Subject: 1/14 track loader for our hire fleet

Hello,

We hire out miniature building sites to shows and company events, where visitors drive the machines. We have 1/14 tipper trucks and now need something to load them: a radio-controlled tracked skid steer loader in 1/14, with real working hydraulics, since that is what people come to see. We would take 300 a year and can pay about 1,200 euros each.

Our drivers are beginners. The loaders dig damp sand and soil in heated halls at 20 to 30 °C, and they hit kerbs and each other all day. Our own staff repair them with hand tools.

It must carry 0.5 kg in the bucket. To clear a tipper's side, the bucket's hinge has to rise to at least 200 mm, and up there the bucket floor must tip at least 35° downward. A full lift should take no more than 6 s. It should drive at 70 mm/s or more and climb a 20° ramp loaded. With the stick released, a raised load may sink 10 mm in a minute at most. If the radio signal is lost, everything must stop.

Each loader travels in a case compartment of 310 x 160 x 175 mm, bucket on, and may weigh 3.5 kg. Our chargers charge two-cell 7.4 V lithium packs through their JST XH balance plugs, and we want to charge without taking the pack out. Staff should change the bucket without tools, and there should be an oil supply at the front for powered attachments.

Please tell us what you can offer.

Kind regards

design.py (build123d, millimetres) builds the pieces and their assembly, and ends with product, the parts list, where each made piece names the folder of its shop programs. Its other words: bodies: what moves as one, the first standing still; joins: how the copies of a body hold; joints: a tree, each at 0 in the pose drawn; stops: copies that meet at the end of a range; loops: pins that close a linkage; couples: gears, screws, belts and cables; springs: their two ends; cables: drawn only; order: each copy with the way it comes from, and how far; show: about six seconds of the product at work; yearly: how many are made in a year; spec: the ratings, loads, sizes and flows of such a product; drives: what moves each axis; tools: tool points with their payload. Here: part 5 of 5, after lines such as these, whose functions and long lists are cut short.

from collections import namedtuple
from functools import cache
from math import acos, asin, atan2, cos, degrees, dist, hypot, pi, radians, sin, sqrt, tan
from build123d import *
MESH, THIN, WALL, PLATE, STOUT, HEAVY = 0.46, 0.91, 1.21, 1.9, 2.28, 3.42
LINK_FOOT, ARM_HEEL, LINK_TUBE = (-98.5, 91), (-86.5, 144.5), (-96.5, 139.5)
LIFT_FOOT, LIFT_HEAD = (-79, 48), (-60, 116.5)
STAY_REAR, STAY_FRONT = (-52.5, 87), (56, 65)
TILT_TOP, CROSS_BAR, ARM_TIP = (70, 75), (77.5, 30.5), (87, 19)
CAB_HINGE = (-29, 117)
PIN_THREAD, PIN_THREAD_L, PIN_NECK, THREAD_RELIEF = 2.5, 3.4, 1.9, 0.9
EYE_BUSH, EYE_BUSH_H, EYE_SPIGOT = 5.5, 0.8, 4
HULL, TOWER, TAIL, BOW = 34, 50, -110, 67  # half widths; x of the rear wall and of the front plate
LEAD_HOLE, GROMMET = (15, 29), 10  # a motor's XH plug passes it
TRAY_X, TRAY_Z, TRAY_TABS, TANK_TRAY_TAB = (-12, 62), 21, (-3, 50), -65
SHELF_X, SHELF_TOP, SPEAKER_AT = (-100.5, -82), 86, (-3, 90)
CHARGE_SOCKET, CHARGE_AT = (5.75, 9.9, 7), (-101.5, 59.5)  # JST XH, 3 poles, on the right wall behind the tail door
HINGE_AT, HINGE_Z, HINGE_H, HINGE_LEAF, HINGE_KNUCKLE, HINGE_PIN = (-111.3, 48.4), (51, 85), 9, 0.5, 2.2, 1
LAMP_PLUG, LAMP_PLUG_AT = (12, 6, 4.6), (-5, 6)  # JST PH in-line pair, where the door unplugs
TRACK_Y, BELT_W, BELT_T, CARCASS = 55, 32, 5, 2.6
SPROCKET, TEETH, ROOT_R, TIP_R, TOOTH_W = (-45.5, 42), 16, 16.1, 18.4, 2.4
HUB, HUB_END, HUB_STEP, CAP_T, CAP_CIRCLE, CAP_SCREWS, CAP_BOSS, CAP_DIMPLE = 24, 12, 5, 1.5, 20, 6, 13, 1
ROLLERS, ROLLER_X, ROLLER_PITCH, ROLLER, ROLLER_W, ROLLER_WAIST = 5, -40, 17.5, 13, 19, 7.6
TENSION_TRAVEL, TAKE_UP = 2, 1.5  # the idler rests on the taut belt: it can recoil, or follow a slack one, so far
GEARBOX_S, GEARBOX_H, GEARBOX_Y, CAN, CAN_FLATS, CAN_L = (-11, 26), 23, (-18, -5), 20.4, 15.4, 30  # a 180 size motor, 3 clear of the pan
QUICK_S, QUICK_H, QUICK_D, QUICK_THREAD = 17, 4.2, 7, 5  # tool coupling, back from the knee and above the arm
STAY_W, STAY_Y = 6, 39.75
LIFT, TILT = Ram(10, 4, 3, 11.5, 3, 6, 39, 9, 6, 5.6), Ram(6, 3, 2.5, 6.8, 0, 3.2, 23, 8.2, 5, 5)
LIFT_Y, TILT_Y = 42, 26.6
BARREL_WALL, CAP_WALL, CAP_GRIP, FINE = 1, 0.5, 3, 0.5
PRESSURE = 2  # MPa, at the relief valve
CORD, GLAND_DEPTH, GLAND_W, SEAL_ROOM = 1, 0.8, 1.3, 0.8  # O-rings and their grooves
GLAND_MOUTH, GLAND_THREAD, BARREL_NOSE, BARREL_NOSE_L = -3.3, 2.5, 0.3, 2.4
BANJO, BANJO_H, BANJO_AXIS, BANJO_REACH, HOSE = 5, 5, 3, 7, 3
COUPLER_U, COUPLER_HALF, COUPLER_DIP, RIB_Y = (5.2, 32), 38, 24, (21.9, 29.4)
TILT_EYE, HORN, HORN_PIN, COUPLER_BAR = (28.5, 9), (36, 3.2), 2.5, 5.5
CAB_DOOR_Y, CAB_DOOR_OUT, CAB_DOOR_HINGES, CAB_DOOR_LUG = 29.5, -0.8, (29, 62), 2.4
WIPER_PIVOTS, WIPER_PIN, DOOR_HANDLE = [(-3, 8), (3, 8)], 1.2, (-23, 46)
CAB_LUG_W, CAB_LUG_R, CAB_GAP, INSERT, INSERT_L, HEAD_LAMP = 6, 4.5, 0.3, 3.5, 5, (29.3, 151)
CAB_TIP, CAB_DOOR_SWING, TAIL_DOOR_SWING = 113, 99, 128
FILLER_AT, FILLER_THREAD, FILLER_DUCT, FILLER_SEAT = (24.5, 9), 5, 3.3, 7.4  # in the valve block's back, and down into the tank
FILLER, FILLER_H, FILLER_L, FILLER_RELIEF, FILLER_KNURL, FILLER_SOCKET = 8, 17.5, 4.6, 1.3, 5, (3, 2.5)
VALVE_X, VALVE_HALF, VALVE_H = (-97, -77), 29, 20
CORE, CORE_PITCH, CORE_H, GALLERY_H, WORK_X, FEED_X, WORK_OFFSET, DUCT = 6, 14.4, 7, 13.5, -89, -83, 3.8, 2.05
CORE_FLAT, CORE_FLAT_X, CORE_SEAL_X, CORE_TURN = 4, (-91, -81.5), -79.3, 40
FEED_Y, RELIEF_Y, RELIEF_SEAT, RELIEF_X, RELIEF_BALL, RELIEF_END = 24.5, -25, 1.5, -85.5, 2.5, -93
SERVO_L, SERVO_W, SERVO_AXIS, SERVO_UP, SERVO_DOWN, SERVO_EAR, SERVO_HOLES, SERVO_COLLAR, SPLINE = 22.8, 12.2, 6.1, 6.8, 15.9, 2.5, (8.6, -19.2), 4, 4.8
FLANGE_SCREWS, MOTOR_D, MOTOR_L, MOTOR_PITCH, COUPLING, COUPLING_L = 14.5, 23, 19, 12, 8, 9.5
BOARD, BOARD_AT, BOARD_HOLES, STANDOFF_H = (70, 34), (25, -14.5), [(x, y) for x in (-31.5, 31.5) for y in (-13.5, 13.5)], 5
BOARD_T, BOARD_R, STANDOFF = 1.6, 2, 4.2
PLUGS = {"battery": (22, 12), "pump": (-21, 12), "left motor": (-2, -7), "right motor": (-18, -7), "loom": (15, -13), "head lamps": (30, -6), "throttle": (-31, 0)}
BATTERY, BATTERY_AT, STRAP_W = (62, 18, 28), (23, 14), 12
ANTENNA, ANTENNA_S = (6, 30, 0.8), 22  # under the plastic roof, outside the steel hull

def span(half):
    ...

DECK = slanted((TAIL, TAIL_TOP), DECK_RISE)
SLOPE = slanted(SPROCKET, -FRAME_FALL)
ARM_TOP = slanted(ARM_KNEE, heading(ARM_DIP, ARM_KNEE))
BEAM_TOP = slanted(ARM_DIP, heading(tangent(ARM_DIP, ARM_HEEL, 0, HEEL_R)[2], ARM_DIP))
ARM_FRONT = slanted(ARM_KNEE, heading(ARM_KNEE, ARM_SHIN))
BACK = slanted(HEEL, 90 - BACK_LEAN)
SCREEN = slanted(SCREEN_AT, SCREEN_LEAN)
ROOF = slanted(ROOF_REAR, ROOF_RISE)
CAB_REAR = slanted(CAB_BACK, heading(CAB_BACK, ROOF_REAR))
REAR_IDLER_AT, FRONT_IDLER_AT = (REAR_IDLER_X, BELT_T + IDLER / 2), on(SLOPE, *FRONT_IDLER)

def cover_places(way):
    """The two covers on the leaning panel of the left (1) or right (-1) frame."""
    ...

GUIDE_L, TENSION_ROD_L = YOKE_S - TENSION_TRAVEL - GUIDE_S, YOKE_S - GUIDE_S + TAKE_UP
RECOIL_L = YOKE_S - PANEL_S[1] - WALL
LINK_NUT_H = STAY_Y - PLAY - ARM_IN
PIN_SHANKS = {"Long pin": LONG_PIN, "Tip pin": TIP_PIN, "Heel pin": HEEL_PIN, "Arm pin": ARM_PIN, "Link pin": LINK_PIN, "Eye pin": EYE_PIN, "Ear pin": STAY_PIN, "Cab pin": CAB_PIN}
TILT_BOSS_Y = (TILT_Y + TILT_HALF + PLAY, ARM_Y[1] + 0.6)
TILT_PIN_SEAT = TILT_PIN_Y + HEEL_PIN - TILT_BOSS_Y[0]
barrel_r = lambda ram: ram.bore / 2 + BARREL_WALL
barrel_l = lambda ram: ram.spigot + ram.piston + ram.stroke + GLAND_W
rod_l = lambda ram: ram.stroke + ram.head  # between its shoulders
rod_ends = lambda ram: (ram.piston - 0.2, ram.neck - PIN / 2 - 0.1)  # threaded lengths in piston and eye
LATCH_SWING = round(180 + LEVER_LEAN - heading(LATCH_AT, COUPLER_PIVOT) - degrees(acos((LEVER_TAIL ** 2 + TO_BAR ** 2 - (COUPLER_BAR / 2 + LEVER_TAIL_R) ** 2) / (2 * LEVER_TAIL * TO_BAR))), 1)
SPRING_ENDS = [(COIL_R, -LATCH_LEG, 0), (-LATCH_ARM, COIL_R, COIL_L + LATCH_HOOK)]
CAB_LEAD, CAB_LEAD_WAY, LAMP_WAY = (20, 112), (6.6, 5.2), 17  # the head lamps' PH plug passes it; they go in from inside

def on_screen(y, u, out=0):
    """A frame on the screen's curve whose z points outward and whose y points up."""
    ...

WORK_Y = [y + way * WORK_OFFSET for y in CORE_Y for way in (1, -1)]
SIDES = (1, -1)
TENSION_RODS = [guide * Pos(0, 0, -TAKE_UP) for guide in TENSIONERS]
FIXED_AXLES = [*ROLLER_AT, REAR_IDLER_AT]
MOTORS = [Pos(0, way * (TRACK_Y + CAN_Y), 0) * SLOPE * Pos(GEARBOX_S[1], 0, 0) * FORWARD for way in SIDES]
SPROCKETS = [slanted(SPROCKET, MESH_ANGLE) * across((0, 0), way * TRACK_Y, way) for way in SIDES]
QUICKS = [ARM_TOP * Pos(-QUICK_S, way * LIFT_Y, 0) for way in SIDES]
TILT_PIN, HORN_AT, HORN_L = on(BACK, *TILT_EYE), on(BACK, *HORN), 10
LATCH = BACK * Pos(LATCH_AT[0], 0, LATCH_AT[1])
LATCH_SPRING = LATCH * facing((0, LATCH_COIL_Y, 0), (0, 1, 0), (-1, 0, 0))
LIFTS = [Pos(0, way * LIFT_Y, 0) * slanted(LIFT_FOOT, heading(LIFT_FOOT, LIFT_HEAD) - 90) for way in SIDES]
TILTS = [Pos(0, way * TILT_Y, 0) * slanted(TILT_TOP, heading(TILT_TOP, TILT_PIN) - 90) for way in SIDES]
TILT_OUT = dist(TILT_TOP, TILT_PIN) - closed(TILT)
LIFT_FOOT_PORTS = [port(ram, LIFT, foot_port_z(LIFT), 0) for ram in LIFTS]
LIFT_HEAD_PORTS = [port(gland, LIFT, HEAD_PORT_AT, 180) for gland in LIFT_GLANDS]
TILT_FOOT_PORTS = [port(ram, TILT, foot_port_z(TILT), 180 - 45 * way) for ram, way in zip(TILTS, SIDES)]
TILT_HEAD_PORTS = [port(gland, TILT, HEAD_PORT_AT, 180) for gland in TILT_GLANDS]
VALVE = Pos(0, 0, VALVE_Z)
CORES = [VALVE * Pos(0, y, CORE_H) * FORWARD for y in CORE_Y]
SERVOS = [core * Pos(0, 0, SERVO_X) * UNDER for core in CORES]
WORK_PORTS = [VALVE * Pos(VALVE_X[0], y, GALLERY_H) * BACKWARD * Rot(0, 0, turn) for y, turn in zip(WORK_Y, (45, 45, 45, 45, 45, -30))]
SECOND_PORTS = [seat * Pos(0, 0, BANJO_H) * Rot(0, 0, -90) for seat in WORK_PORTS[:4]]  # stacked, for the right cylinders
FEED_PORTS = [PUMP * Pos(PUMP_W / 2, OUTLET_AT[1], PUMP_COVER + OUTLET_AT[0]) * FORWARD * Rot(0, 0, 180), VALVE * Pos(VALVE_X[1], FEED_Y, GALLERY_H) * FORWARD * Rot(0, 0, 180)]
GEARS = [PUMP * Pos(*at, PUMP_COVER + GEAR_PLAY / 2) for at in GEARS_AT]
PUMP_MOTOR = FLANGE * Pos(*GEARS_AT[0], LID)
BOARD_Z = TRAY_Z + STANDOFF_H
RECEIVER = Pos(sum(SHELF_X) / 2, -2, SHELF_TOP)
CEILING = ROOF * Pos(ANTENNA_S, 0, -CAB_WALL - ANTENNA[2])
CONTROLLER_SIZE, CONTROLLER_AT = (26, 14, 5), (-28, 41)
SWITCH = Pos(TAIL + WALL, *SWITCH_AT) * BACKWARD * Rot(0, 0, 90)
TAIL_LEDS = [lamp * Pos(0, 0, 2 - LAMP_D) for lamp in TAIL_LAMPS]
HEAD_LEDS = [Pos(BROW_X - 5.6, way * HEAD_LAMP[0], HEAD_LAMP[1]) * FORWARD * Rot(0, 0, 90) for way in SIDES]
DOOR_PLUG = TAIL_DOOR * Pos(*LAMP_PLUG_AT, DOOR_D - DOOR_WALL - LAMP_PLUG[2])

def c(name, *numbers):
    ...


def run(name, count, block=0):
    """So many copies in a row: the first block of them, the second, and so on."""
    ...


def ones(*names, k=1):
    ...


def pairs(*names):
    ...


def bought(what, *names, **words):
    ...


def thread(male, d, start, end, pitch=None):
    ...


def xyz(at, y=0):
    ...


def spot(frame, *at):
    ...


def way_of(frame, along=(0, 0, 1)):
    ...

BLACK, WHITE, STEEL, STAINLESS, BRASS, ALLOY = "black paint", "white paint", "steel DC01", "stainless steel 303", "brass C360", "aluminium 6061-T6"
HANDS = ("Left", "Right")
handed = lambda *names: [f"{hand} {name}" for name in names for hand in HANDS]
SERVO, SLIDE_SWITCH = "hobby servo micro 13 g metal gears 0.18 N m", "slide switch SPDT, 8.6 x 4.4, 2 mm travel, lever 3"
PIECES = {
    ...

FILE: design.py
    **bought(SERVO, "Servo", material="ABS", finish="#3a2a5a plastic", grams=12.7),
    **bought(SERVO, "Servo spline", material=BRASS, finish="brass", grams=0.7),
    **bought("lithium polymer pack 2S 7.4 V 900 mAh 25C with protection, thermistor, XT30 and balance lead", "Battery", material="PP", finish="#30343c plastic", grams=55),
    **bought("hook and loop strap 12 wide", "Battery strap", material="fabric", finish="black fabric", flexible=True),
    **bought("brushless speed controller 2S 12 A", "Pump controller", material="FR4", finish="blue plastic", grams=7),
    **bought("2.4 GHz receiver, 10 channels with serial bus and failsafe, 5 V", "Receiver", material="ABS", finish="black plastic", grams=9),
    **bought("2.4 GHz self-adhesive strip antenna 30 x 6, with 1.1 coaxial lead and U.FL plug", "Antenna", material="FR4", finish="black plastic", grams=0.3),
    **bought("small loudspeaker 20 x 4 8 ohm 0.5 W", "Speaker", material="mild steel S235", finish="black plastic", grams=2.5),
    **bought(SLIDE_SWITCH, "Main switch", material="mild steel S235", finish="zinc steel", grams=0.4),
    **bought(SLIDE_SWITCH, "Switch lever", material="PA6", finish="black plastic", grams=0.05),
}
THREADS = {  # where made pieces screw together
    **{name: [thread(True, PIN_THREAD, -shank - THREAD_RELIEF, -shank - {"Cab pin": INSERT_L, "Eye pin": THREAD_RELIEF + PLATE}.get(name, PIN_THREAD_L))] for name, shank in PIN_SHANKS.items()},
    "Pivot nut": [thread(False, PIN_THREAD, -WALL, PIN_THREAD_L - WALL)],
    "Eye nut": [thread(False, PIN_THREAD, EYE_BUSH_H, EYE_BUSH_H - PIN_THREAD_L)],
    "Link nut": [thread(False, PIN_THREAD, LINK_NUT_H, LINK_NUT_H - PIN_THREAD_L)],
    "Inner ear": [thread(False, PIN_THREAD, tuple(xyz(STAY_FRONT)), tuple(xyz(STAY_FRONT, HEAVY)))],
    "Inner rib": [thread(False, PIN_THREAD, tuple(xyz(TILT_EYE)), tuple(xyz(TILT_EYE, PLATE)))],
    "Tilt boss": [thread(False, PIN_THREAD, TILT_PIN_SEAT, (TILT_BOSS_Y[1] - TILT_BOSS_Y[0]) / 2)],
    "Coupler bar": [thread(False, PIN_THREAD, way * RIB_Y[0], way * (RIB_Y[0] - PIN_THREAD_L - 1)) for way in SIDES],
    "Filler plug": [thread(True, FILLER_THREAD, -FILLER_RELIEF, -FILLER_L)],
    "Valve block": [thread(False, 4, (VALVE_X[0], RELIEF_Y, GALLERY_H), (VALVE_X[0] + 6, RELIEF_Y, GALLERY_H)),
                    thread(False, FILLER_THREAD, (VALVE_X[0] + SEAL_ROOM, *FILLER_AT), (VALVE_X[0] + FILLER_L + 1.3, *FILLER_AT))],
}
for kind, ram in (("Lift", LIFT), ("Tilt", TILT)):
    THREADS[f"{kind} barrel"] = [thread(True, 2 * barrel_r(ram), barrel_l(ram) - BARREL_NOSE_L, barrel_l(ram) - BARREL_NOSE_L - GLAND_THREAD - FINE, FINE)]
    THREADS[f"{kind} gland"] = [thread(False, 2 * barrel_r(ram), GLAND_MOUTH, GLAND_MOUTH + GLAND_THREAD, FINE)]
    THREADS[f"{kind} rod"] = [thread(True, ram.thread, -THREAD_RELIEF, -rod_ends(ram)[0]), thread(True, ram.thread, rod_l(ram) + THREAD_RELIEF, rod_l(ram) + rod_ends(ram)[1])]
    THREADS[f"{kind} piston"] = [thread(False, ram.thread, ram.piston, 0)]
    THREADS[f"{kind} eye"] = [thread(False, ram.thread, -ram.neck, -0.6)]
for name, threads in THREADS.items():
    PIECES[name]["threads"] = threads

X, Y, Z, DOWNWARD, AFT = [1, 0, 0], [0, 1, 0], [0, 0, 1], [0, 0, -1], [-1, 0, 0]
LIFT_WAY, TILT_WAY, ALONG_FRAME, BEHIND = way_of(LIFTS[0]), way_of(TILTS[0]), way_of(SLOPE, (1, 0, 0)), way_of(BACK)
back = lambda way: [-v for v in way]
BODIES, JOINS, JOINTS, LOOPS, COUPLES, STOPS, SPRINGS, DRIVES, ORDER = {"hull": []}, [], [], [], [], [], [], [], []


def join(how, first, *others):
    JOINS.extend([first, other, how] for other in others)


def joint(moves, kind, on_body, at, axis=Y, **words):
    JOINTS.append({"name": words.pop("name", moves), "type": kind, "on": on_body, "moves": moves, "at": at, "axis": axis, **words})


def put(copies, way=None, travel=15, **words):
    return {"put": copies.split(", ") if isinstance(copies, str) else copies, **({"from": way, "travel": travel} if way else {}), **words}


def group(name, *steps):
    return {"group": name, "steps": list(steps)}


def on_both_sides(copies, travel=15, inside=False):
    """One step for the left half of these copies, one for the right."""
    half = len(copies) // 2
    return [put(part, [0, -way if inside else way, 0], travel) for part, way in zip((copies[:half], copies[half:]), SIDES)]


# ---- Pan and upper hull
join("weld", "Belly-1", "Tail plate-1", "Front plate-1", *pairs("Pan side"))
join("weld", "Front plate-1", "Apron-1", *pairs("Apron cheek"))
join("weld", "Apron-1", *pairs("Apron cheek"))
join("weld", "Tail floor-1", "Bumper-1")
join("press", "Battery tray-1", *run("Standoff", 4))
join("weld", "Rear wall-1", "Tail panel-1", "Hinge backer-1")
join("weld", "Nose-1", "Sill-1")
join("weld", "Tail panel-1", "Panel lip-1")
join("glue", "Exhaust foot-1", "Exhaust pipe-1")  # the exhaust is a dummy, and stays cold
join("glue", "Hull wall-2", "Charge socket-1")
join("glue", "Tail panel-1", "Speaker-1", "Main switch-1")
join("glue", "Radio shelf-1", "Receiver-1")  # foam tape
join("glue", "Pan side-2", "Pump controller-1")  # foam tape
join("tie", "Battery strap-1", "Battery-1", "Battery tray-1")  # it closes by hook and loop
for k in (1, 2):
    join("weld", f"Pan side-{k}", *ones("Tail plate", "Front plate", "Tail floor", "Bumper", "Battery tray", "Tank tray"), *ones("Gusset", "Tower toe", k=k), *run("Track bracket", 2, k - 1))
    join("weld", f"Tie down plate-{k}", "Tail floor-1", *ones("Gusset", "Tower toe", k=k))
    join("weld", f"Hull wall-{k}", *ones("Rear wall", "Radio shelf", "Deck", "Nose", "Sill"), *pairs("Ledge"), *ones("Wall doubler", "Link shelf", k=k), *run("Hull tab", 3, k - 1), *run("Pivot nut", 2, k - 1),
         *run("Shelf gusset", 2, k - 1))
    join("weld", f"Tower plate-{k}", "Rear wall-1", f"Fender-{k}", *run("Pivot boss", 2, k - 1))
    join("weld", f"Wall doubler-{k}", f"Fender-{k}")
    join("weld", f"Link shelf-{k}", *ones("Outer ear", "Inner ear", k=k), *run("Shelf gusset", 2, k - 1))
    join("glue", f"Hull wall-{k}", f"Window edging-{k}")

PAN = [put("Belly-1"), put("Tail plate-1", AFT), put("Pan side-1", Y), put("Battery tray-1, Tank tray-1", back(Y), 80), put("Pan side-2", back(Y)), put("Front plate-1", X), put("Apron-1", X), put(pairs("Apron cheek"), X),
       put("Tail floor-1", AFT, 60), put("Bumper-1", AFT), put(pairs("Gusset", "Tower toe"), DOWNWARD, 20), *on_both_sides(pairs("Tie down plate")),
       put(run("Track bracket", 4), DOWNWARD), put(run("Standoff", 4), Z, 50),
       *[put(c("Grommet", k), [0, way, 0]) for k, way in zip((1, 2), SIDES)]]
WALLS = [group(f"{hand.lower()} wall", put(c("Hull wall", k)), put(c("Wall doubler", k), [0, way, 0]), put(run("Hull tab", 3, k - 1), [0, -way, 0]), put(run("Pivot nut", 2, k - 1), [0, -way, 0]))
         for k, hand, way in zip((1, 2), HANDS, SIDES)]
UPPER_HULL = group("upper hull", *WALLS, put("@left wall"), put(ones("Radio shelf", "Deck") + c("Ledge", 2), back(Y), 80), put("Ledge-1", back(Y), 80), put("Nose-1", X, 30), put("Sill-1", Z),
                   put("@right wall", back(Y)), put("Rear wall-1", AFT), put("Hinge backer-1", X), put("Tail panel-1", AFT), put("Panel lip-1", AFT), *on_both_sides(pairs("Fender"), 20),
                   *on_both_sides(pairs("Tower plate")), *on_both_sides(run("Pivot boss", 4)), *on_both_sides(pairs("Link shelf")), put(pairs("Inner ear", "Outer ear"), Z),
                   *on_both_sides(run("Shelf gusset", 4)), put(pairs("Window edging"), in_place="threaded"), put("Charge socket-1", path=[[0, 2, 0], [-20, 0, 0]]),
                   put("Exhaust foot-1", path=[way_of(DECK, (0, 0, -8.5)), [45, 0, 0], [0, 0, -70]]), put(run("Exhaust bolt", 3), way_of(DECK), 6), put("Exhaust pipe-1", way_of(DECK)),
                   put("Speaker-1", path=[[3.5, 0, 0], [0, 0, -70]]), put("Main switch-1, Switch lever-1", path=[[3.5, 0, 0], [0, 0, 3], [30, 0, 0], [0, 0, -80]]),
                   put("Receiver-1", path=[[30, 0, 0], [0, 0, 40]]), *on_both_sides(pairs("Vent grille")), *on_both_sides(run("Vent bolt", 4)))

BODIES["main switch"] = c("Switch lever")
joint("main switch", "slide", "hull", spot(SWITCH), way_of(SWITCH, (0, -1, 0)), range=[0, 2], holds_by=["Main switch-1", "Switch lever-1"])

# ---- Tank, valve and pump
for k, (name, core) in enumerate(zip(("lift valve", "tilt valve", "tool valve"), CORES), 1):
    BODIES[name] = ones("Valve core", "Core clip", "Core seal", "Core coupling", "Servo spline", k=k)
    joint(name, "hinge", "hull", spot(core, 0, 0, WORK_X), AFT, range=list(span(CORE_TURN)))
    DRIVES.append({"joint": name, "by": ones("Servo", "Servo spline", k=k), "rated": 0.09, "peak": 0.18, "speed": 500})
BODIES["pump"] = ones("Driving gear", "Pump coupling", "Pump rotor", "Coupling set screw")
BODIES["pump idler"] = c("Driven gear")
joint("pump", "hinge", "hull", spot(GEARS[0]), AFT)  # the teeth carry the oil round the outside, from the lower port to the upper
joint("pump idler", "hinge", "hull", spot(GEARS[1]), AFT)
COUPLES.append({"follows": "pump idler", "drive": "pump", "ratio": -1, "between": ["Driven gear-1", "Driving gear-1"]})
DRIVES.append({"joint": "pump", "by": ["Pump stator-1", "Pump rotor-1"], "rated": 0.035, "peak": 0.05, "speed": 30000})
join("glue", "Valve block-1", *run("Duct plug", 6), *pairs("Gallery plug"))  # thread sealant
join("glue", "Tank-1", "Strainer-1")
join("press", "Pump cover-1", *pairs("Pump dowel"))
join("press", "Pump adapter-1", *pairs("Flange dowel"))
join("press", "Pump body-1", "Shaft seal-1")
POWER_UNIT = group(
    "power unit", put("Tank-1"), put("Strainer-1", path=[[-5, 0, 0], [0, 0, 25]]), put("Level washer-1", AFT), put("Level screw-1", AFT), put("Tank gasket-1", Z),
    group("valve", put("Valve block-1"), put(run("Duct plug", 6), Z), *on_both_sides(pairs("Gallery plug")), put("Relief ball-1", AFT, 20), put("Relief spring-1", AFT, 20), put("Relief screw-1", AFT),
          put("Relief nut-1", AFT), *[step for k in (1, 2, 3) for step in (group(f"core {k}", put(c("Valve core", k)), put(c("Core seal", k), X, 12)), put([f"@core {k}"], X, 30))],
          put(run("Tail seal", 3), AFT), put(run("Core shim", 3), AFT), put(run("Core clip", 3), Z), put("Valve gasket-1", DOWNWARD), put("Tank lid-1", DOWNWARD), put(run("Valve screw", 4), DOWNWARD)),
    put("@valve", Z), put(run("Lid screw", 6), Z, 30), put("Breather-1", Z, 30), put("Banjo-10", X, 20), put("Banjo bolt-8", X, 25), put(pairs("Spacer post"), X),
    group("servos", put("Servo plate-1"), *[put(ones("Servo", "Servo spline", k=k), X, 25) for k in (1, 2, 3)], put(run("Servo screw", 6), X, 25), put(run("Core coupling", 3), AFT)),
    put("Suction seal-1", X, 40), group("pump cover", put("Pump cover-1"), put(pairs("Pump dowel"), X)), put("@pump cover", X, 40), put("Driven gear-1", X, 40), put("Driving gear-1", X, 40), put("Pump seal-1", X, 40),
    put("Pump body-1", X, 40), put("Shaft seal-1", X, 30), put("Pump adapter-1", X, 30), put(run("Pump screw", 4), X, 30), put(pairs("Flange dowel"), X),
    group("pump motor", put("Pump stator-1, Pump rotor-1"), put("Motor flange-1", AFT), put(pairs("Pump motor screw"), AFT), put("Pump coupling-1", AFT), put("Coupling set screw-1", Z, 10)),
    put("@pump motor", X), put(pairs("Flange screw"), X, 25), put("@servos", X, 20), put(pairs("Post screw"), X, 30), put("Banjo-9", Y), put("Banjo bolt-7", Y, 20),
    put(c("Banjo", *range(11, 17)), AFT), put(run("Banjo", 4, 4), AFT), put(c("Banjo bolt", 9, 10) + pairs("Double banjo bolt", "Tilt banjo bolt"), AFT, 20))
ORDER += [*PAN, POWER_UNIT, put("@power unit", Z, 50), put(pairs("Tank screw"), Z, 60), put("Main board-1", Z, 50), put(run("Board screw", 4), Z, 50), put("Pump controller-1", Z, 40),
          put("Battery-1", Z, 50), put("Battery strap-1", in_place="tied"), UPPER_HULL, put("@upper hull", Z, 90), *on_both_sides(run("Hull screw", 6)),
          put("Filler seal-1", AFT, 25), put("Filler plug-1", AFT, 25)]

# ---- Tracks
for k, hand, way in zip((1, 2), HANDS, SIDES):
    side_name, y, out, inside = hand.lower(), way * TRACK_Y, [0, way, 0], [0, -way, 0]
    shell, yoke, sprocket = f"{hand} frame shell-1", f"{side_name} tensioner", f"{side_name} track"
    feet = run("Frame foot", 2, k - 1)
    join("weld", shell, *ones("Frame plate", "Frame nose", "Frame tie", "Motor guard", k=k))
    join("weld", f"Frame plate-{k}", *ones("Frame nose", "Frame tie", k=k), *feet)
    join("weld", f"Bulkhead-{k}", *ones("Frame nose", "Tension guide", k=k))
    join("weld", f"Motor plate-{k}", *ones("Frame tie", "Motor guard", k=k))
    join("weld", f"Yoke-{k}", f"Tension rod-{k}")
    join("glue", f"Yoke-{k}", f"Idler pin-{k}")  # retaining compound
    join("overmould", f"Track belt-{k}", *run("Cord band", 2, k - 1))
    BODIES[yoke] = ones("Yoke", "Tension rod", "Tension screw", "Idler pin", k=k) + run("Inner ring", 2, 7 * k - 1)
    joint(yoke, "slide", "hull", xyz(FRONT_IDLER_AT, y), ALONG_FRAME, range=[-TENSION_TRAVEL, TAKE_UP])
    STOPS += [{"joint": yoke, "at": TAKE_UP, "between": ones("Tension screw", "Tension guide", k=k)}, {"joint": yoke, "at": -TENSION_TRAVEL, "between": ones("Yoke", "Tension guide", k=k)}]
    SPRINGS.append({"copy": f"Recoil spring-{k}", "from": ["hull", spot(TENSION_RODS[k - 1], 0, 0, TENSION_ROD_L - RECOIL_L)], "to": [yoke, spot(TENSION_RODS[k - 1], 0, 0, TENSION_ROD_L)]})
    BODIES[sprocket] = ones("Drive shaft", "Sprocket", "Sprocket set screw", "Hub cap", k=k) + run("Cap screw", CAP_SCREWS, k - 1)
    joint(sprocket, "hinge", "hull", xyz(SPROCKET, y))
    DRIVES.append({"joint": sprocket, "by": ones("Gearbox", "Drive shaft", k=k), "rated": 0.6, "peak": 1.5, "speed": 270})
    wheels = list(zip([*run("Roller", ROLLERS, k - 1), *run("Idler", 2, k - 1)], [*FIXED_AXLES, FRONT_IDLER_AT]))
    wheel_steps, inner_screws, bracket_screws = [], run("Inner axle screw", 6, k - 1), run("Bracket screw", 4, k - 1)
    for w, (wheel, at) in enumerate(wheels):
        name, front = wheel.lower().replace("-", " "), at is FRONT_IDLER_AT
        inner, outer = (run(part, 2, 7 * (k - 1) + w) for part in ("Inner ring", "Outer ring"))
        axle = f"Idler pin-{k}" if front else f"Axle-{6 * (k - 1) + w + 1}"
        BODIES[name] = [wheel, *outer]
        joint(name, "hinge", yoke if front else "hull", xyz(at, y))
        COUPLES.append({"follows": name, "drive": sprocket, "between": [wheel, f"Sprocket-{k}"], "belt": f"Track belt-{k}"})
        join("press", wheel, *outer)
        join("glue" if front else "press", axle, *inner)  # on a fixed axle a push fit: the outer rings hold the bearings in
        bearings = [put([inner[e], outer[e]], [0, SIDES[e], 0]) for e in (0, 1)]
        if front:
            wheel_steps += [group(yoke, put(c("Yoke", k)), put(c("Tension rod", k), back(ALONG_FRAME)), group(name, put([wheel]), *bearings), put([f"@{name}"], ALONG_FRAME, 25),
                                  put([axle], out, 25), put(c("Recoil spring", k), back(ALONG_FRAME), 25)), put([f"@{yoke}"], ALONG_FRAME, 35), put(c("Tension screw", k), back(ALONG_FRAME), 6)]
        else:
            wheel_steps += [group(name, put([wheel]), bearings[0], put([axle], back(Y), 25), bearings[1]), put([f"@{name}"], DOWNWARD, 20)]
    ORDER += [group(f"{side_name} frame", put([shell]), put(c("Frame tie", k), inside, 25), put(c("Frame plate", k), inside), put(c("Frame nose", k), ALONG_FRAME, 50),
                    put(c("Bulkhead", k), ALONG_FRAME, 45), put(c("Tension guide", k), ALONG_FRAME, 45), put(c("Motor plate", k), Z, 30), put(c("Motor guard", k), Z), put(feet, inside),
                    *[put([cover], way_of(at)) for cover, at in zip(run("Frame cover", 2, k - 1), cover_places(way))], put(run("Cover bolt", 4, k - 1), way_of(cover_places(way)[0])),
                    *wheel_steps, put(run("Outer axle screw", 6, k - 1), out), put(inner_screws, inside),
                    put(ones("Gearbox", "Track motor", "Motor end", "Drive shaft", k=k), inside, 40), put(run("Gearbox screw", 4, k - 1), out, 25), put(c("Sprocket", k), out, 20),
                    put(c("Sprocket set screw", k), way_of(SPROCKETS[0], (1, 0, 0))), put(c("Hub cap", k), out), put(run("Cap screw", CAP_SCREWS, k - 1), out)),
              put([f"@{side_name} frame"], out, 50), put(bracket_screws[::2], DOWNWARD), put(bracket_screws[1::2], DOWNWARD),
              put(run("Cord band", 2, k - 1), in_place="wound"), put(c("Track belt", k), in_place="wound")]  # the belt, cords in it, is levered over the rear idler last, the front one pushed back

# ---- Cab, covers and tail door
BODIES["cab"] = ones("Cab", "Seat", "Antenna", "Cab magnet", "Catch magnet", "Rear pane", "Roof grille") + pairs("Cab pin", "Cab insert", "Friction ring", "Side pane", "Side grille", "Head lamp", "Head lens", "Grab rail", "Door pin") \
    + run("Window screw", 12) + run("Rear pane screw", 5) + run("Roof screw", 4)
BODIES["cab door"] = ones("Door pane", "Door hinge", "Wiper", "Door handle") + c("Catch magnet", 2) + pairs("Wiper screw")
BODIES["tail door"] = ones("Tail door", "Tail grille", "Door magnet", "Lamp plug") + pairs("Tail lens", "Lamp housing", "Tail lamp", "Door leaf") + run("Lamp screw", 4) + run("Door leaf bolt", 4)
join("glue", "Cab-1", "Seat-1", "Antenna-1", "Cab magnet-1", "Catch magnet-1", *pairs("Head lamp", "Head lens", "Grab rail", "Door pin"))
join("press", "Cab-1", *pairs("Cab insert"))  # knurled, and set with heat
join("glue", "Door pane-1", "Door hinge-1", "Wiper-1", "Door handle-1", *pairs("Wiper screw"))
join("glue", "Door handle-1", "Catch magnet-2")
join("glue", "Tail door-1", "Door magnet-1", "Lamp plug-1")
for k in (1, 2):
    join("glue", f"Lamp housing-{k}", f"Tail lamp-{k}")
    join("press", f"Wall leaf-{k}", f"Hinge pin-{k}")  # pushed in by hand; it hangs on its head
# The cab and both doors are swung by hand, and magnets keep them shut; the cab stays where it is put
joint("cab", "hinge", "hull", xyz(CAB_HINGE), back(Y), range=[0, CAB_TIP], after={"left lift": LIFT.stroke}, holds_by=["Friction ring-1", "Hull wall-1"])
joint("cab door", "hinge", "cab", spot(SCREEN, CAB_DOOR_OUT, CAB_DOOR_Y, CAB_DOOR_HINGES[0]), way_of(SCREEN), range=[0, CAB_DOOR_SWING], holds_by="hand")
joint("tail door", "hinge", "hull", [*HINGE_AT, HINGE_Z[0]], DOWNWARD, range=[0, TAIL_DOOR_SWING], holds_by="hand")
AHEAD, AT_HANDLE = way_of(SCREEN, (1, 0, 0)), way_of(SCREEN * on_screen(*DOOR_HANDLE))
ORDER += [put("Engine cover-1", way_of(DECK)), put("Cover grip-1", way_of(DECK)), put(["Grip screw-1", *pairs("Cover screw")], way_of(DECK)),
          put("Rod prop-1", way_of(DECK)), put("Prop screw-1", way_of(DECK)),
          group("tail door", put("Tail door-1"), put("Door magnet-1, Lamp plug-1", X), put(pairs("Door leaf"), X), put(run("Door leaf bolt", 4), X), put(pairs("Tail lens"), AFT),
                *[step for k in (1, 2) for step in (group(f"lamp {k}", put(c("Lamp housing", k)), put(c("Tail lamp", k), AFT)), put([f"@lamp {k}"], X))], put("Tail grille-1", AFT), put(run("Lamp screw", 4), AFT)),
          put(pairs("Wall leaf"), AFT), put(run("Wall leaf bolt", 4), AFT), put("@tail door", AFT, 20), put(pairs("Hinge pin"), Z, 12),
          group("cab", put("Cab-1"), *on_both_sides(pairs("Cab insert")), *on_both_sides(pairs("Friction ring")), put("Seat-1", path=[[0, 0, 13], [90, 0, 0]]), put("Cab magnet-1", DOWNWARD),
                put("Antenna-1", path=[[0, 0, -15], [0, 55, 0]]),
                *[put(c("Head lamp", k), path=[[-10, 0, 0], [0, -3 * way, -12], [-18, 0, -15], [0, 30 * way, 0]]) for k, way in zip((1, 2), SIDES)], put(pairs("Head lens"), X), put(pairs("Grab rail"), AHEAD),
                *on_both_sides(pairs("Side pane")), *on_both_sides(pairs("Side grille")), *on_both_sides(run("Window screw", 12)), put("Rear pane-1", way_of(CAB_REAR)),
                put(run("Rear pane screw", 5), way_of(CAB_REAR)), put("Roof grille-1", way_of(ROOF)), put(run("Roof screw", 4), way_of(ROOF)),
                put("Catch magnet-1", AT_HANDLE), group("cab door", put("Door pane-1"), put("Catch magnet-2", AT_HANDLE), put("Door handle-1", AT_HANDLE), put("Door hinge-1, Wiper-1", AHEAD), put(pairs("Wiper screw"), AHEAD)),
                put("@cab door", AHEAD), put(pairs("Door pin"), path=[way_of(SCREEN, (0, 0, 8.5)), [20, 0, 0]])),
          put("@cab", [0.3, 0, 1], 80), *on_both_sides(pairs("Cab pin"))]

# ---- Linkage
# Pivot pins go in with removable thread locker, as do the set screws and the tension screws
# The bucket hangs on the horns and comes off when the latch lever is pushed forward; it is listed with the coupler
BODIES["rear links"] = ["Link tube-1", *ones(*handed("link plate", "link back")), *pairs("Link inner plate", "Foot bush", "Heel pin"), *c("Pivot boss", 5, 6), *c("Pivot nut", 5, 6)]
BODIES["arms"] = [*ones("Cross bar", "Step", *handed("arm plate", "arm top", "arm bottom", "arm nose")), *c("Heel pin", 3, 4),
                  *pairs("Arm outer plate", "Heel bush", "Tip bush", "Tilt boss", "Foot sleeve", "Cross bar screw", "Arm handle", "Coupling lug", "Tool coupling", "Coupling nut", "Link spacer"),
                  *pairs("Eye nut", "Link nut", "Arm pin", "Link pin", "Arm doubler", "Inner doubler", "Arm grommet", "Step rail"), *run("Eye bush", 4)]
BODIES["coupler"] = [*ones("Coupler plate", "Coupler bar", "Bucket shell", "Heel strip", "Latch spring"),
                     *pairs("Inner rib", "Outer rib", "Rib tube", "Tip pin", "Horn pin", "Eye pin", "Bucket side", "Side cutter", "Bucket hook", "Side guide", "Tread plate")]
BODIES["latch"] = ones("Latch rod", "Latch lever") + pairs("Latch pawl", "Latch clip")
joint("rear links", "hinge", "hull", xyz(LINK_FOOT))
joint("arms", "hinge", "rear links", xyz(ARM_HEEL))
joint("coupler", "hinge", "arms", xyz(ARM_TIP))
joint("latch", "hinge", "coupler", spot(LATCH), range=[0, LATCH_SWING])
STOPS += [{"joint": "latch", "at": 0, "between": ["Latch lever-1", "Coupler plate-1"]}, {"joint": "latch", "at": LATCH_SWING, "between": ["Latch lever-1", "Coupler bar-1"]}]
SPRINGS.append({"copy": "Latch spring-1", "from": ["coupler", spot(LATCH_SPRING, *SPRING_ENDS[0])], "to": ["latch", spot(LATCH_SPRING, *SPRING_ENDS[1])]})
join("glue", "Latch rod-1", "Latch lever-1", *pairs("Latch pawl"))  # retaining compound on the flat; it cures with the bucket on, so that both pawls bear
join("weld", "Step-1", "Cross bar-1", *pairs("Step rail"))
join("weld", "Coupler plate-1", *pairs("Inner rib", "Outer rib"))
join("weld", "Bucket shell-1", *pairs("Bucket side", "Bucket hook", "Side guide", "Tread plate"), "Heel strip-1")
LINK_STEPS, ARM_STEPS, RAM_STEPS = [], [], []

for k, hand, way in zip((1, 2), HANDS, SIDES):
    side_name, out, inside = hand.lower(), [0, way, 0], [0, -way, 0]
    link_plate, link_back, plate, top, bottom, nose = (f"{hand} {name}-1" for name in ("link plate", "link back", "arm plate", "arm top", "arm bottom", "arm nose"))
    outer, inner_doubler, outer_doubler = ones("Arm outer plate", "Inner doubler", "Arm doubler", k=k)
    join("weld", f"Link inner plate-{k}", link_back, f"Foot bush-{k}", "Link tube-1", f"Pivot nut-{k + 4}")
    join("weld", link_plate, link_back, f"Foot bush-{k}", "Link tube-1", f"Pivot boss-{k + 4}")
    join("weld", plate, top, bottom, inner_doubler, *ones("Heel bush", "Tip bush", "Tilt boss", "Foot sleeve", k=k))
    join("weld", outer, top, bottom, outer_doubler, nose, f"Heel bush-{k}")
    join("weld", nose, top, bottom, *ones("Tip bush", "Tilt boss", "Foot sleeve", k=k))
    join("weld", inner_doubler, *ones("Eye nut", "Link nut", k=k))
    join("weld", outer_doubler, *run("Eye bush", 2, k - 1))
    join("weld", top, f"Coupling lug-{k}")
    join("weld", f"Arm handle-{k}", outer, nose)
    join("glue", plate, f"Arm grommet-{k}")
    join("weld", f"Bucket side-{k}", f"Side cutter-{k}")
    join("weld", f"Horn pin-{k}", *ones("Inner rib", "Outer rib", k=k))
    join("weld", f"Inner rib-{k}", "Coupler bar-1")
    join("weld", f"Rib tube-{k}", *ones("Inner rib", "Outer rib", k=k))
    control = f"{side_name} control link"
    BODIES[control] = c("Control link", k)
    joint(control, "hinge", "hull", xyz(STAY_FRONT, way * STAY_Y))
    LOOPS.append({"between": [control, "arms"], "at": xyz(STAY_REAR, way * STAY_Y), "axis": Y})
    for kind, ram, y, base, eye, along, carrier, driven, out_by, banjos, bolts in (
            ("Lift", LIFT, LIFT_Y, LIFT_FOOT, LIFT_HEAD, LIFT_WAY, "hull", "arms", 0, c("Banjo", k, k + 2), c("Banjo bolt", k, k + 2)),
            ("Tilt", TILT, TILT_Y, TILT_TOP, TILT_PIN, TILT_WAY, "arms", "coupler", TILT_OUT, c("Banjo", k + 4, k + 6), c("Banjo bolt", k + 4) + c("Short banjo bolt", k))):
        name, part = f"{side_name} {kind.lower()}", lambda *names: ones(*[f"{kind} {n}" for n in names], k=k)
        BODIES[f"{name} barrel"] = part("base", "barrel", "gland", "gland seal", "rod seal") + banjos + bolts
        BODIES[f"{name} rod"] = part("piston", "piston seal", "rod", "eye")
        join("solder", *part("base", "barrel"))
        join("glue", *part("rod", "piston", "eye"))  # thread locker, which also seals the piston
        join("glue", *part("barrel", "gland"))  # removable thread locker
        joint(f"{name} barrel", "hinge", carrier, xyz(base, way * y))
        joint(f"{name} rod", "slide", f"{name} barrel", xyz(base, way * y), along, name=name, range=[-out_by, ram.stroke - out_by],
              **({"after": {"left lift": LIFT.stroke}} if ram is TILT else {}))  # on the ground the bucket can't tip all the way
        LOOPS.append({"between": [f"{name} rod", driven], "at": xyz(eye, way * y), "axis": Y})
        STOPS += [{"joint": name, "at": -out_by, "between": part("piston", "base")}, {"joint": name, "at": ram.stroke - out_by, "between": part("piston", "gland")}]
        push, pull = (round(PRESSURE * pi * (ram.bore ** 2 - rod ** 2) / 4) for rod in (0, ram.rod))  # a lift rod carries the load pushing, a tilt rod pulling
        DRIVES.append({"joint": name, "by": part("barrel", "rod"), "rated": push if ram is LIFT else pull, "peak": push, "speed": 10 if ram is LIFT else 15})
        seats = (LIFT_FOOT_PORTS, LIFT_HEAD_PORTS) if ram is LIFT else (TILT_FOOT_PORTS, TILT_HEAD_PORTS)
        RAM_STEPS.append(group(name, put(part("base")), put(part("barrel"), along),
                               group(f"{name} rod", put(part("rod")), put(part("eye"), along), group(f"{name} gland", put(part("gland")), put(part("rod seal"), along), put(part("gland seal"), back(along))),
                                     put([f"@{name} gland"], back(along), 65), put(part("piston"), back(along)), put(part("piston seal"), back(along))),
                               put([f"@{name} rod"], along, 55),
                               *[put([copy], way_of(seat[k - 1])) for seat, *fitting in zip(seats, banjos, bolts) for copy in fitting]))
    LINK_STEPS += [put(c("Link inner plate", k), out, 25), put([link_back], out, 20), put([link_plate], out), put(c("Foot bush", k), out, 20), put(c("Pivot boss", k + 4), out), put(c("Pivot nut", k + 4), inside)]
    ARM_STEPS.append(group(f"{side_name} arm", put([plate]), put([top, bottom], out, 25), put([outer], out), put(c("Tip bush", k), out, 25), put([nose], out), put([outer_doubler], out), put([inner_doubler], inside),
                           put(ones("Heel bush", "Tilt boss", k=k), out, 25), put(c("Foot sleeve", k), inside), put(ones("Eye nut", "Link nut", k=k), out, 3, path=[[0, way * 3, 0], [0, 0, -30]]),
                           put(run("Eye bush", 2, k - 1), inside, 2, path=[[0, -way * 2, 0], [0, 0, -30]]), put(c("Coupling lug", k), Z), put(c("Arm handle", k), way_of(ARM_FRONT)),
                           put(c("Arm grommet", k), in_place="threaded"),
                           put(c("Tool coupling", k), way_of(ARM_TOP, (1, 0, 0))), put(c("Coupling nut", k), way_of(ARM_TOP, (-1, 0, 0))),
                           RAM_STEPS.pop(), put([f"@{side_name} tilt"], inside), put(c("Heel pin", k + 2), inside, 20)))
ORDER += [*RAM_STEPS, put("@left lift", Z, 80), put("@right lift", Z, 80), *on_both_sides(c("Long pin", 2, 4), 25),
          group("rear links", put("Link tube-1"), *LINK_STEPS), put("@rear links", Z, 50), *on_both_sides(c("Long pin", 1, 3), 25),
          put(pairs("Control link"), Z, 20), *on_both_sides(pairs("Ear pin")),
          group("arms", put("Cross bar-1"), put("Step-1", Z), *[put(c("Step rail", k), way) for k, way in ((1, AFT), (2, X))],
                *ARM_STEPS, *on_both_sides(["@left arm", "@right arm"]), *on_both_sides(pairs("Cross bar screw"))), put("@arms", [1, 0, 1], 120),
          *on_both_sides(pairs("Heel pin"), 20), *[put(c("Link spacer", k), path=[[0, 0, -8], [0, 30 * way, 0]]) for k, way in zip((1, 2), SIDES)], *on_both_sides(pairs("Arm pin")), *on_both_sides(pairs("Link pin")),
          group("coupler", put("Coupler plate-1"), put(pairs("Inner rib", "Outer rib"), BEHIND), put(["Coupler bar-1", *pairs("Rib tube")], BEHIND), *on_both_sides(pairs("Horn pin")),
                group("bucket", put("Bucket shell-1"), *on_both_sides(pairs("Bucket side")), *on_both_sides(pairs("Side cutter")), put(pairs("Bucket hook", "Side guide") + c("Heel strip"), BEHIND),
                      put(pairs("Tread plate"), Z)),
                put("@bucket", path=[[0, 0, 3], [40, 0, 15]], turn={"at": xyz(HORN_AT), "axis": Y, "angle": -30}),
                put(pairs("Latch pawl"), path=[way_of(BACK, (-1.6, 0, 0)), way_of(BACK, (0, 0, 20))]), put("Latch spring-1", BEHIND), put("Latch lever-1", path=[way_of(BACK, (0, 0, 2)), way_of(BACK, (12, 0, 20))]),
                put("Latch rod-1", Y, 70), put(pairs("Latch clip"), path=[way_of(BACK, (-4, 0, 0)), way_of(BACK, (0, 0, 15))])),
          put("@coupler", X, 40), *on_both_sides(pairs("Tip pin"), 25), *on_both_sides(pairs("Eye pin"), 25)]


# ---- Hoses and wiring
def cable(d, finish, *way):
    """A hose or lead through its corners, which are rounded to a little over three diameters or to a fourth number. A body's name stands before the corners that it carries."""
    corners, through = [], []
    for item in way:
        if isinstance(item, str):
            body = item
        else:
            corners.append((body, Vector(*item[:3]), item[3] if len(item) > 3 else 3.1 * d))
    legs = [(b[1] - a[1]).normalized() for a, b in zip(corners, corners[1:])]
    for (body, at, r), came, goes in zip(corners, legs[:1] + legs, legs + legs[-1:]):
        reach = r * tan(radians(came.get_angle(goes) / 2))
        through += [[body, list(at + along * run_by), list(along)] for along, run_by in ((came, -reach), (goes, reach))[reach < 0.01:]]
    return {"d": d, "finish": finish, "through": through}


def nipple(seat, *beyond):
    return [spot(seat, BANJO_REACH + k, 0, BANJO_AXIS) for k in beyond]


def plug(name, z, along=0):
    """From a socket on the main board straight up to a height."""
    x, y = BOARD_AT[0] + PLUGS[name][0] + along, BOARD_AT[1] + PLUGS[name][1]
    return (x, y, BOARD_Z + BOARD_T), (x, y, z)


def work_hose(seat, way, lane_x, tower_y, *rest):
    """From the valve, over its block and through the hull wall into a tower."""
    start, z = nipple(seat, 0)[0], HOSE_LANES[way < 0]
    crest = nipple(seat, (z - start[2]) / way_of(seat, X)[2])[0]
    return cable(HOSE, "black rubber", "hull", start, crest, *[(lane_x, way * 28, z)] * (abs(lane_x - start[0]) > 4 and way * crest[1] < 15), (lane_x, way * tower_y, z), *rest)


HOSE_LANES, RISER_X, HOSE_PITCH, HOSE_BOW = (77.5, 81), -90.5, 3.2, (-83, 121.5)
POLES = list(zip(SIDES, ("red plastic", "black plastic")))
CABLES = [cable(HOSE, "black rubber", "hull", *nipple(FEED_PORTS[0], 0, 10), (-33, 26, 84.5), *nipple(FEED_PORTS[1], 9.7, 0))]
for k, (hand, way) in enumerate(zip(HANDS, SIDES)):
    seats, y, lane_z, lift, tilt = (WORK_PORTS, SECOND_PORTS)[k], way * LIFT_Y, HOSE_LANES[k], f"{hand.lower()} lift barrel", f"{hand.lower()} tilt barrel"
    down_to = lambda seat: nipple(seat, abs(lane_z - nipple(seat, 0)[0][2]) / LIFT_WAY[2], 0)

    def up_the_arm(seat, layer, *rest):
        """It bows back into the rear link: that slack is taken up as the arms rise."""
        x, n, r = RISER_X + layer * HOSE_PITCH, -3 - layer * HOSE_PITCH, 16 - layer * HOSE_PITCH
        return work_hose(seat, way, x, LIFT_Y, "rear links", (HOSE_BOW[0] - 1.2 * r, y, HOSE_BOW[1] + r, r), "arms", (*spot(BEAM_TOP, -30, y, n), r), (*spot(BEAM_TOP, 0, y, n), 30), *rest)

    CABLES += [work_hose(seats[0], way, -102, LIFT_Y, lift, *down_to(LIFT_FOOT_PORTS[k])), work_hose(seats[1], way, -98.5, 45.5, lift, *down_to(LIFT_HEAD_PORTS[k])),
               up_the_arm(seats[2], 2, spot(ARM_TOP, -13, y, -9.4), tilt, *nipple(TILT_FOOT_PORTS[k], 5, 0)),
               up_the_arm(seats[3], 1, spot(ARM_TOP, -13, y, -6.2), (74, way * 32, 87), tilt, (75, way * 18.5, 82), *nipple(TILT_HEAD_PORTS[k], 20, 0)),
               up_the_arm(WORK_PORTS[4 + k], 0, spot(ARM_TOP, -QUICK_S - 21, y, -3), *[spot(QUICKS[k], -WALL - s, 0, QUICK_H) for s in (11, 7)])]
    for end, _ in POLES:
        hole = (LEAD_HOLE[0] + 0.7 * end, LEAD_HOLE[1])
        tag, socket = spot(MOTORS[k], 6.5 * end, 0, CAN_L + 1), plug(f"{hand.lower()} motor", (55, 44)[k], 1.25 * end)
        CABLES.append(cable(1.2, "black plastic", "hull", tag, xyz(hole, way * 38), xyz(hole, way * 27.5), (hole[0], way * 27.5, socket[1][2]), *socket[::-1]))

# Supply rails
#   7.4 V: the 2S pack, 22 A at most, through the XT30 plug, a 15 A fuse and the main board's MOSFET, which the main switch works: it cuts all drives.
#     Left and right track motor, 3 A stalled: a DRV8871 each (3.6 A), two leads through the pan's grommets.
#     Pump motor, 6 A: the 12 A brushless controller on the pump plug, its throttle lead from the main board, three phases to the stator.
#   5 V, 2 A: the main board's step-down converter.
#     Receiver: supply and serial bus in the loom, and a coaxial lead to the antenna in the cab. Three valve servos, 0.6 A each: their own leads to the receiver.
#     Head lamps, 10 mA each, tail lamps, 15 mA each, and the speaker, 0.2 W: a transistor for each kind.
#     The board's ATtiny stops all motors on signal loss. At 6.8 V it stops the tracks and flashes the lamps; the pump runs on down to 6.4 V,
#       so that the arms can still be raised and the cab tipped. The pump starts within a core's dead travel and stops after the core has shut.
#   Charging, 0.9 A: through the pack's balance lead, whose socket lies behind the tail door, in any pose and with the main switch off.
#     With no power at all, a screwdriver in its tail opens the lift core, and the arms are raised by hand.
#   There are no brakes, encoders or fans: the worms and the shut valves hold.
#   Leads to lamps, speaker and switch have two cores, those to receiver, servos and throttle three; each is drawn as one, and without its plug
PHASES, SOCKETS_X = spot(PUMP_MOTOR, 0, -MOTOR_D / 2, 2), spot(RECEIVER, 5, 0, 0)[0]
LEAD_LAMP = [spot(lamp, 0, 0, -3.5) for lamp in TAIL_LEDS + HEAD_LEDS]
PLUG_ENDS = [spot(DOOR_PLUG, way * LAMP_PLUG[0] / 2, rise, LAMP_PLUG[2] / 2) for way, rise in ((-1, 0), (1, 1), (1, -1))]  # the supply, the left and the right lamp
DOOR_LEADS_X, ANTENNA_LEAD_Y = PLUG_ENDS[0][0], CAB_LEAD[0] - 2


def door_slack(y, z):
    """A loop under the engine cover, which the tail door draws out as it opens."""
    return (-56, y, z), (-56, y - 21, z), (-64, y - 21, z), (-64, y, z)


def loom(d, finish, pin, *rest):
    """Back from the main board along the right wall, and up behind the cab."""
    y, z = -26.5 + 0.5 * pin, 52 + pin
    return cable(d, finish, "hull", *plug("loom", z, 2 * pin), (-30 - pin, y, z), (-30 - pin, y, 93 + pin), *rest)


CABLES += [
    *[cable(2.2, colour, "hull", (47 + 2.5 * end, BATTERY_AT[1] + 4, TRAY_Z + WALL + BATTERY[2]), (47 + 2.5 * end, BATTERY_AT[1] + 4, 60), *plug("battery", 60, 2.5 * end)[::-1]) for end, colour in POLES],
    *[cable(1.8, colour, "hull", *plug("pump", 43 + end, 2.5 * end), (-3, -26, 43 + end), (-7, -29.5, 43 + end, 4), (CONTROLLER_AT[0] + CONTROLLER_SIZE[0] / 2, -29.5, 43 + end)) for end, colour in POLES],
    cable(1.2, "white plastic", "hull", *plug("throttle", 38), (-8, -30, 38), (CONTROLLER_AT[0] + CONTROLLER_SIZE[0] / 2, -30, 38)),
    *[cable(1.3, "black plastic", "hull", (x, -30, CONTROLLER_AT[1] - CONTROLLER_SIZE[1] / 2), (x, -30, 22.5), (x, PHASES[1], 22.5), (x, *PHASES[1:])) for x in (PHASES[0] + 1.35 * k for k in (-1, 0, 1))],
    loom(1.6, "#d86a1e plastic", -3, (-65, -13, 91.5), (SOCKETS_X, -13, 91.5)),
    cable(1.1, "grey plastic", "hull", spot(RECEIVER, 8.5, 15, 8), (-42, 13, SHELF_TOP + 8), (-33, ANTENNA_LEAD_Y, 97), "cab", (-31, ANTENNA_LEAD_Y, CAB_LEAD[1]), (-18.5, ANTENNA_LEAD_Y, CAB_LEAD[1]),
          (-16.5, ANTENNA_LEAD_Y, 131), (-10, 13, 148), spot(CEILING, -ANTENNA[0] / 2, 13, 0)),
    loom(1, "black plastic", -1, (-60, -24, 99), (-104, -24, 97), spot(Pos(TAIL + WALL + 3, *SPEAKER_AT), 0, -5, 1)),
    loom(1, "red plastic", 1, (-60, 22, 95), spot(SWITCH, 0, 0, -14), spot(SWITCH, 0, 0, -7)),
    loom(1, "black plastic", 4, (-44, 27.5, 103), *door_slack(27.5, 103), (-101, 27.5, 88), "tail door", (DOOR_LEADS_X, 27.5, 86), (DOOR_LEADS_X, 27.5, PLUG_ENDS[0][2]), PLUG_ENDS[0]),
    cable(1, "black plastic", "tail door", PLUG_ENDS[1], (DOOR_LEADS_X, -8, PLUG_ENDS[1][2]), (DOOR_LEADS_X, -8, 82), (DOOR_LEADS_X, 25, 82), (-106.3, 29.5, 82.5), LEAD_LAMP[0]),
    cable(1, "black plastic", "tail door", PLUG_ENDS[2], (DOOR_LEADS_X, -27.5, PLUG_ENDS[2][2]), (DOOR_LEADS_X, -27.5, 84), (-106.3, -27.5, 84), LEAD_LAMP[1]),
    cable(1.6, "white plastic", "hull", (CHARGE_AT[0], -30.8, CHARGE_AT[1]), (-75, -30.8, CHARGE_AT[1]), (-62, -30.8, 69), (-42, -30.8, 69), (-18, -20, 61), (-2, BATTERY_AT[1], 61),
          (-2, BATTERY_AT[1], TRAY_Z + WALL + BATTERY[2])),
    *[cable(1, "#d86a1e plastic", "hull", spot(servo, SERVO_AXIS - SERVO_L, 0, -13), spot(servo, SERVO_AXIS - SERVO_L - 13.5, 0, -13), (-70, 5 - 5 * k, 91.5), (SOCKETS_X, 5 - 5 * k, 91.5)) for k, servo in enumerate(SERVOS)],
    *[cable(1, "black plastic", "hull", *plug("head lamps", 57 + k, 0.5 * way), (-25, CAB_LEAD[0] + 3 + way, 57 + k), (-33, CAB_LEAD[0] + 3 + way, 95), "cab", (-31, CAB_LEAD[0] + 0.6 * way, CAB_LEAD[1]),
            (-17.5, CAB_LEAD[0] + 0.6 * way, CAB_LEAD[1]), (-11, CAB_LEAD[0] + way, 146.5), (25, way * HEAD_LAMP[0] * 0.9, 149.5), (38, way * HEAD_LAMP[0], HEAD_LAMP[1] - 0.5), LEAD_LAMP[2 + k]) for k, way in enumerate(SIDES)],
]

BOTH = lambda kind, value: {f"{hand.lower()} {kind}": value for hand in HANDS}
product = {
    "name": "Radio-controlled hydraulic track loader, 1/14",
    "yearly": 300,
    "pieces": PIECES, "bodies": BODIES, "joins": JOINS, "joints": JOINTS, "loops": LOOPS, "couples": COUPLES, "stops": STOPS, "springs": SPRINGS, "drives": DRIVES, "cables": CABLES, "order": ORDER,
    "tools": [{"on": "Bucket shell-1", "at": [120, 0, 15], "payload_kg": 0.5}],
    "show": [{"move": BOTH("track", 270), "seconds": 1, "steady": True},
             {"move": {**BOTH("tilt", -3), "tilt valve": -CORE_TURN, "pump": 720}, "seconds": 0.6},
             {"move": {**BOTH("lift", LIFT.stroke), **BOTH("tilt", 7), "lift valve": CORE_TURN, "tilt valve": CORE_TURN / 2, "pump": 2520}, "seconds": 2, "light": True},
             {"move": {**BOTH("tilt", 19), "lift valve": 0, "tilt valve": CORE_TURN, "pump": 3240}, "seconds": 0.9},
             {"move": {**BOTH("lift", 0), **BOTH("tilt", 0), "left track": 0, "right track": 540, "lift valve": -CORE_TURN, "tilt valve": -CORE_TURN, "tool valve": CORE_TURN, "pump": 4320}, "seconds": 1.8}],
    "spec": {"grams": 3000, "volts": 7.4,
             "loads": [{"in": name, "bar": 10 * PRESSURE} for name in ones("Valve block", "Pump body", "Lift barrel", "Tilt barrel")] + [{"in": name, "bar": 0.2} for name in ones("Tank", "Tank lid")],
             "flows": [{"of": "hydraulic oil", "bar": 10 * PRESSURE, "in": spot(VALVE, VALVE_X[1] - 4.5, FEED_Y, GALLERY_H), "out": spot(VALVE, VALVE_X[0] + 4.5, WORK_Y[2 * k], GALLERY_H),
                        "open": {name: CORE_TURN}, "shut": {name: 0}, "bore": 1} for k, name in enumerate(("lift valve", "tilt valve", "tool valve"))]},
}
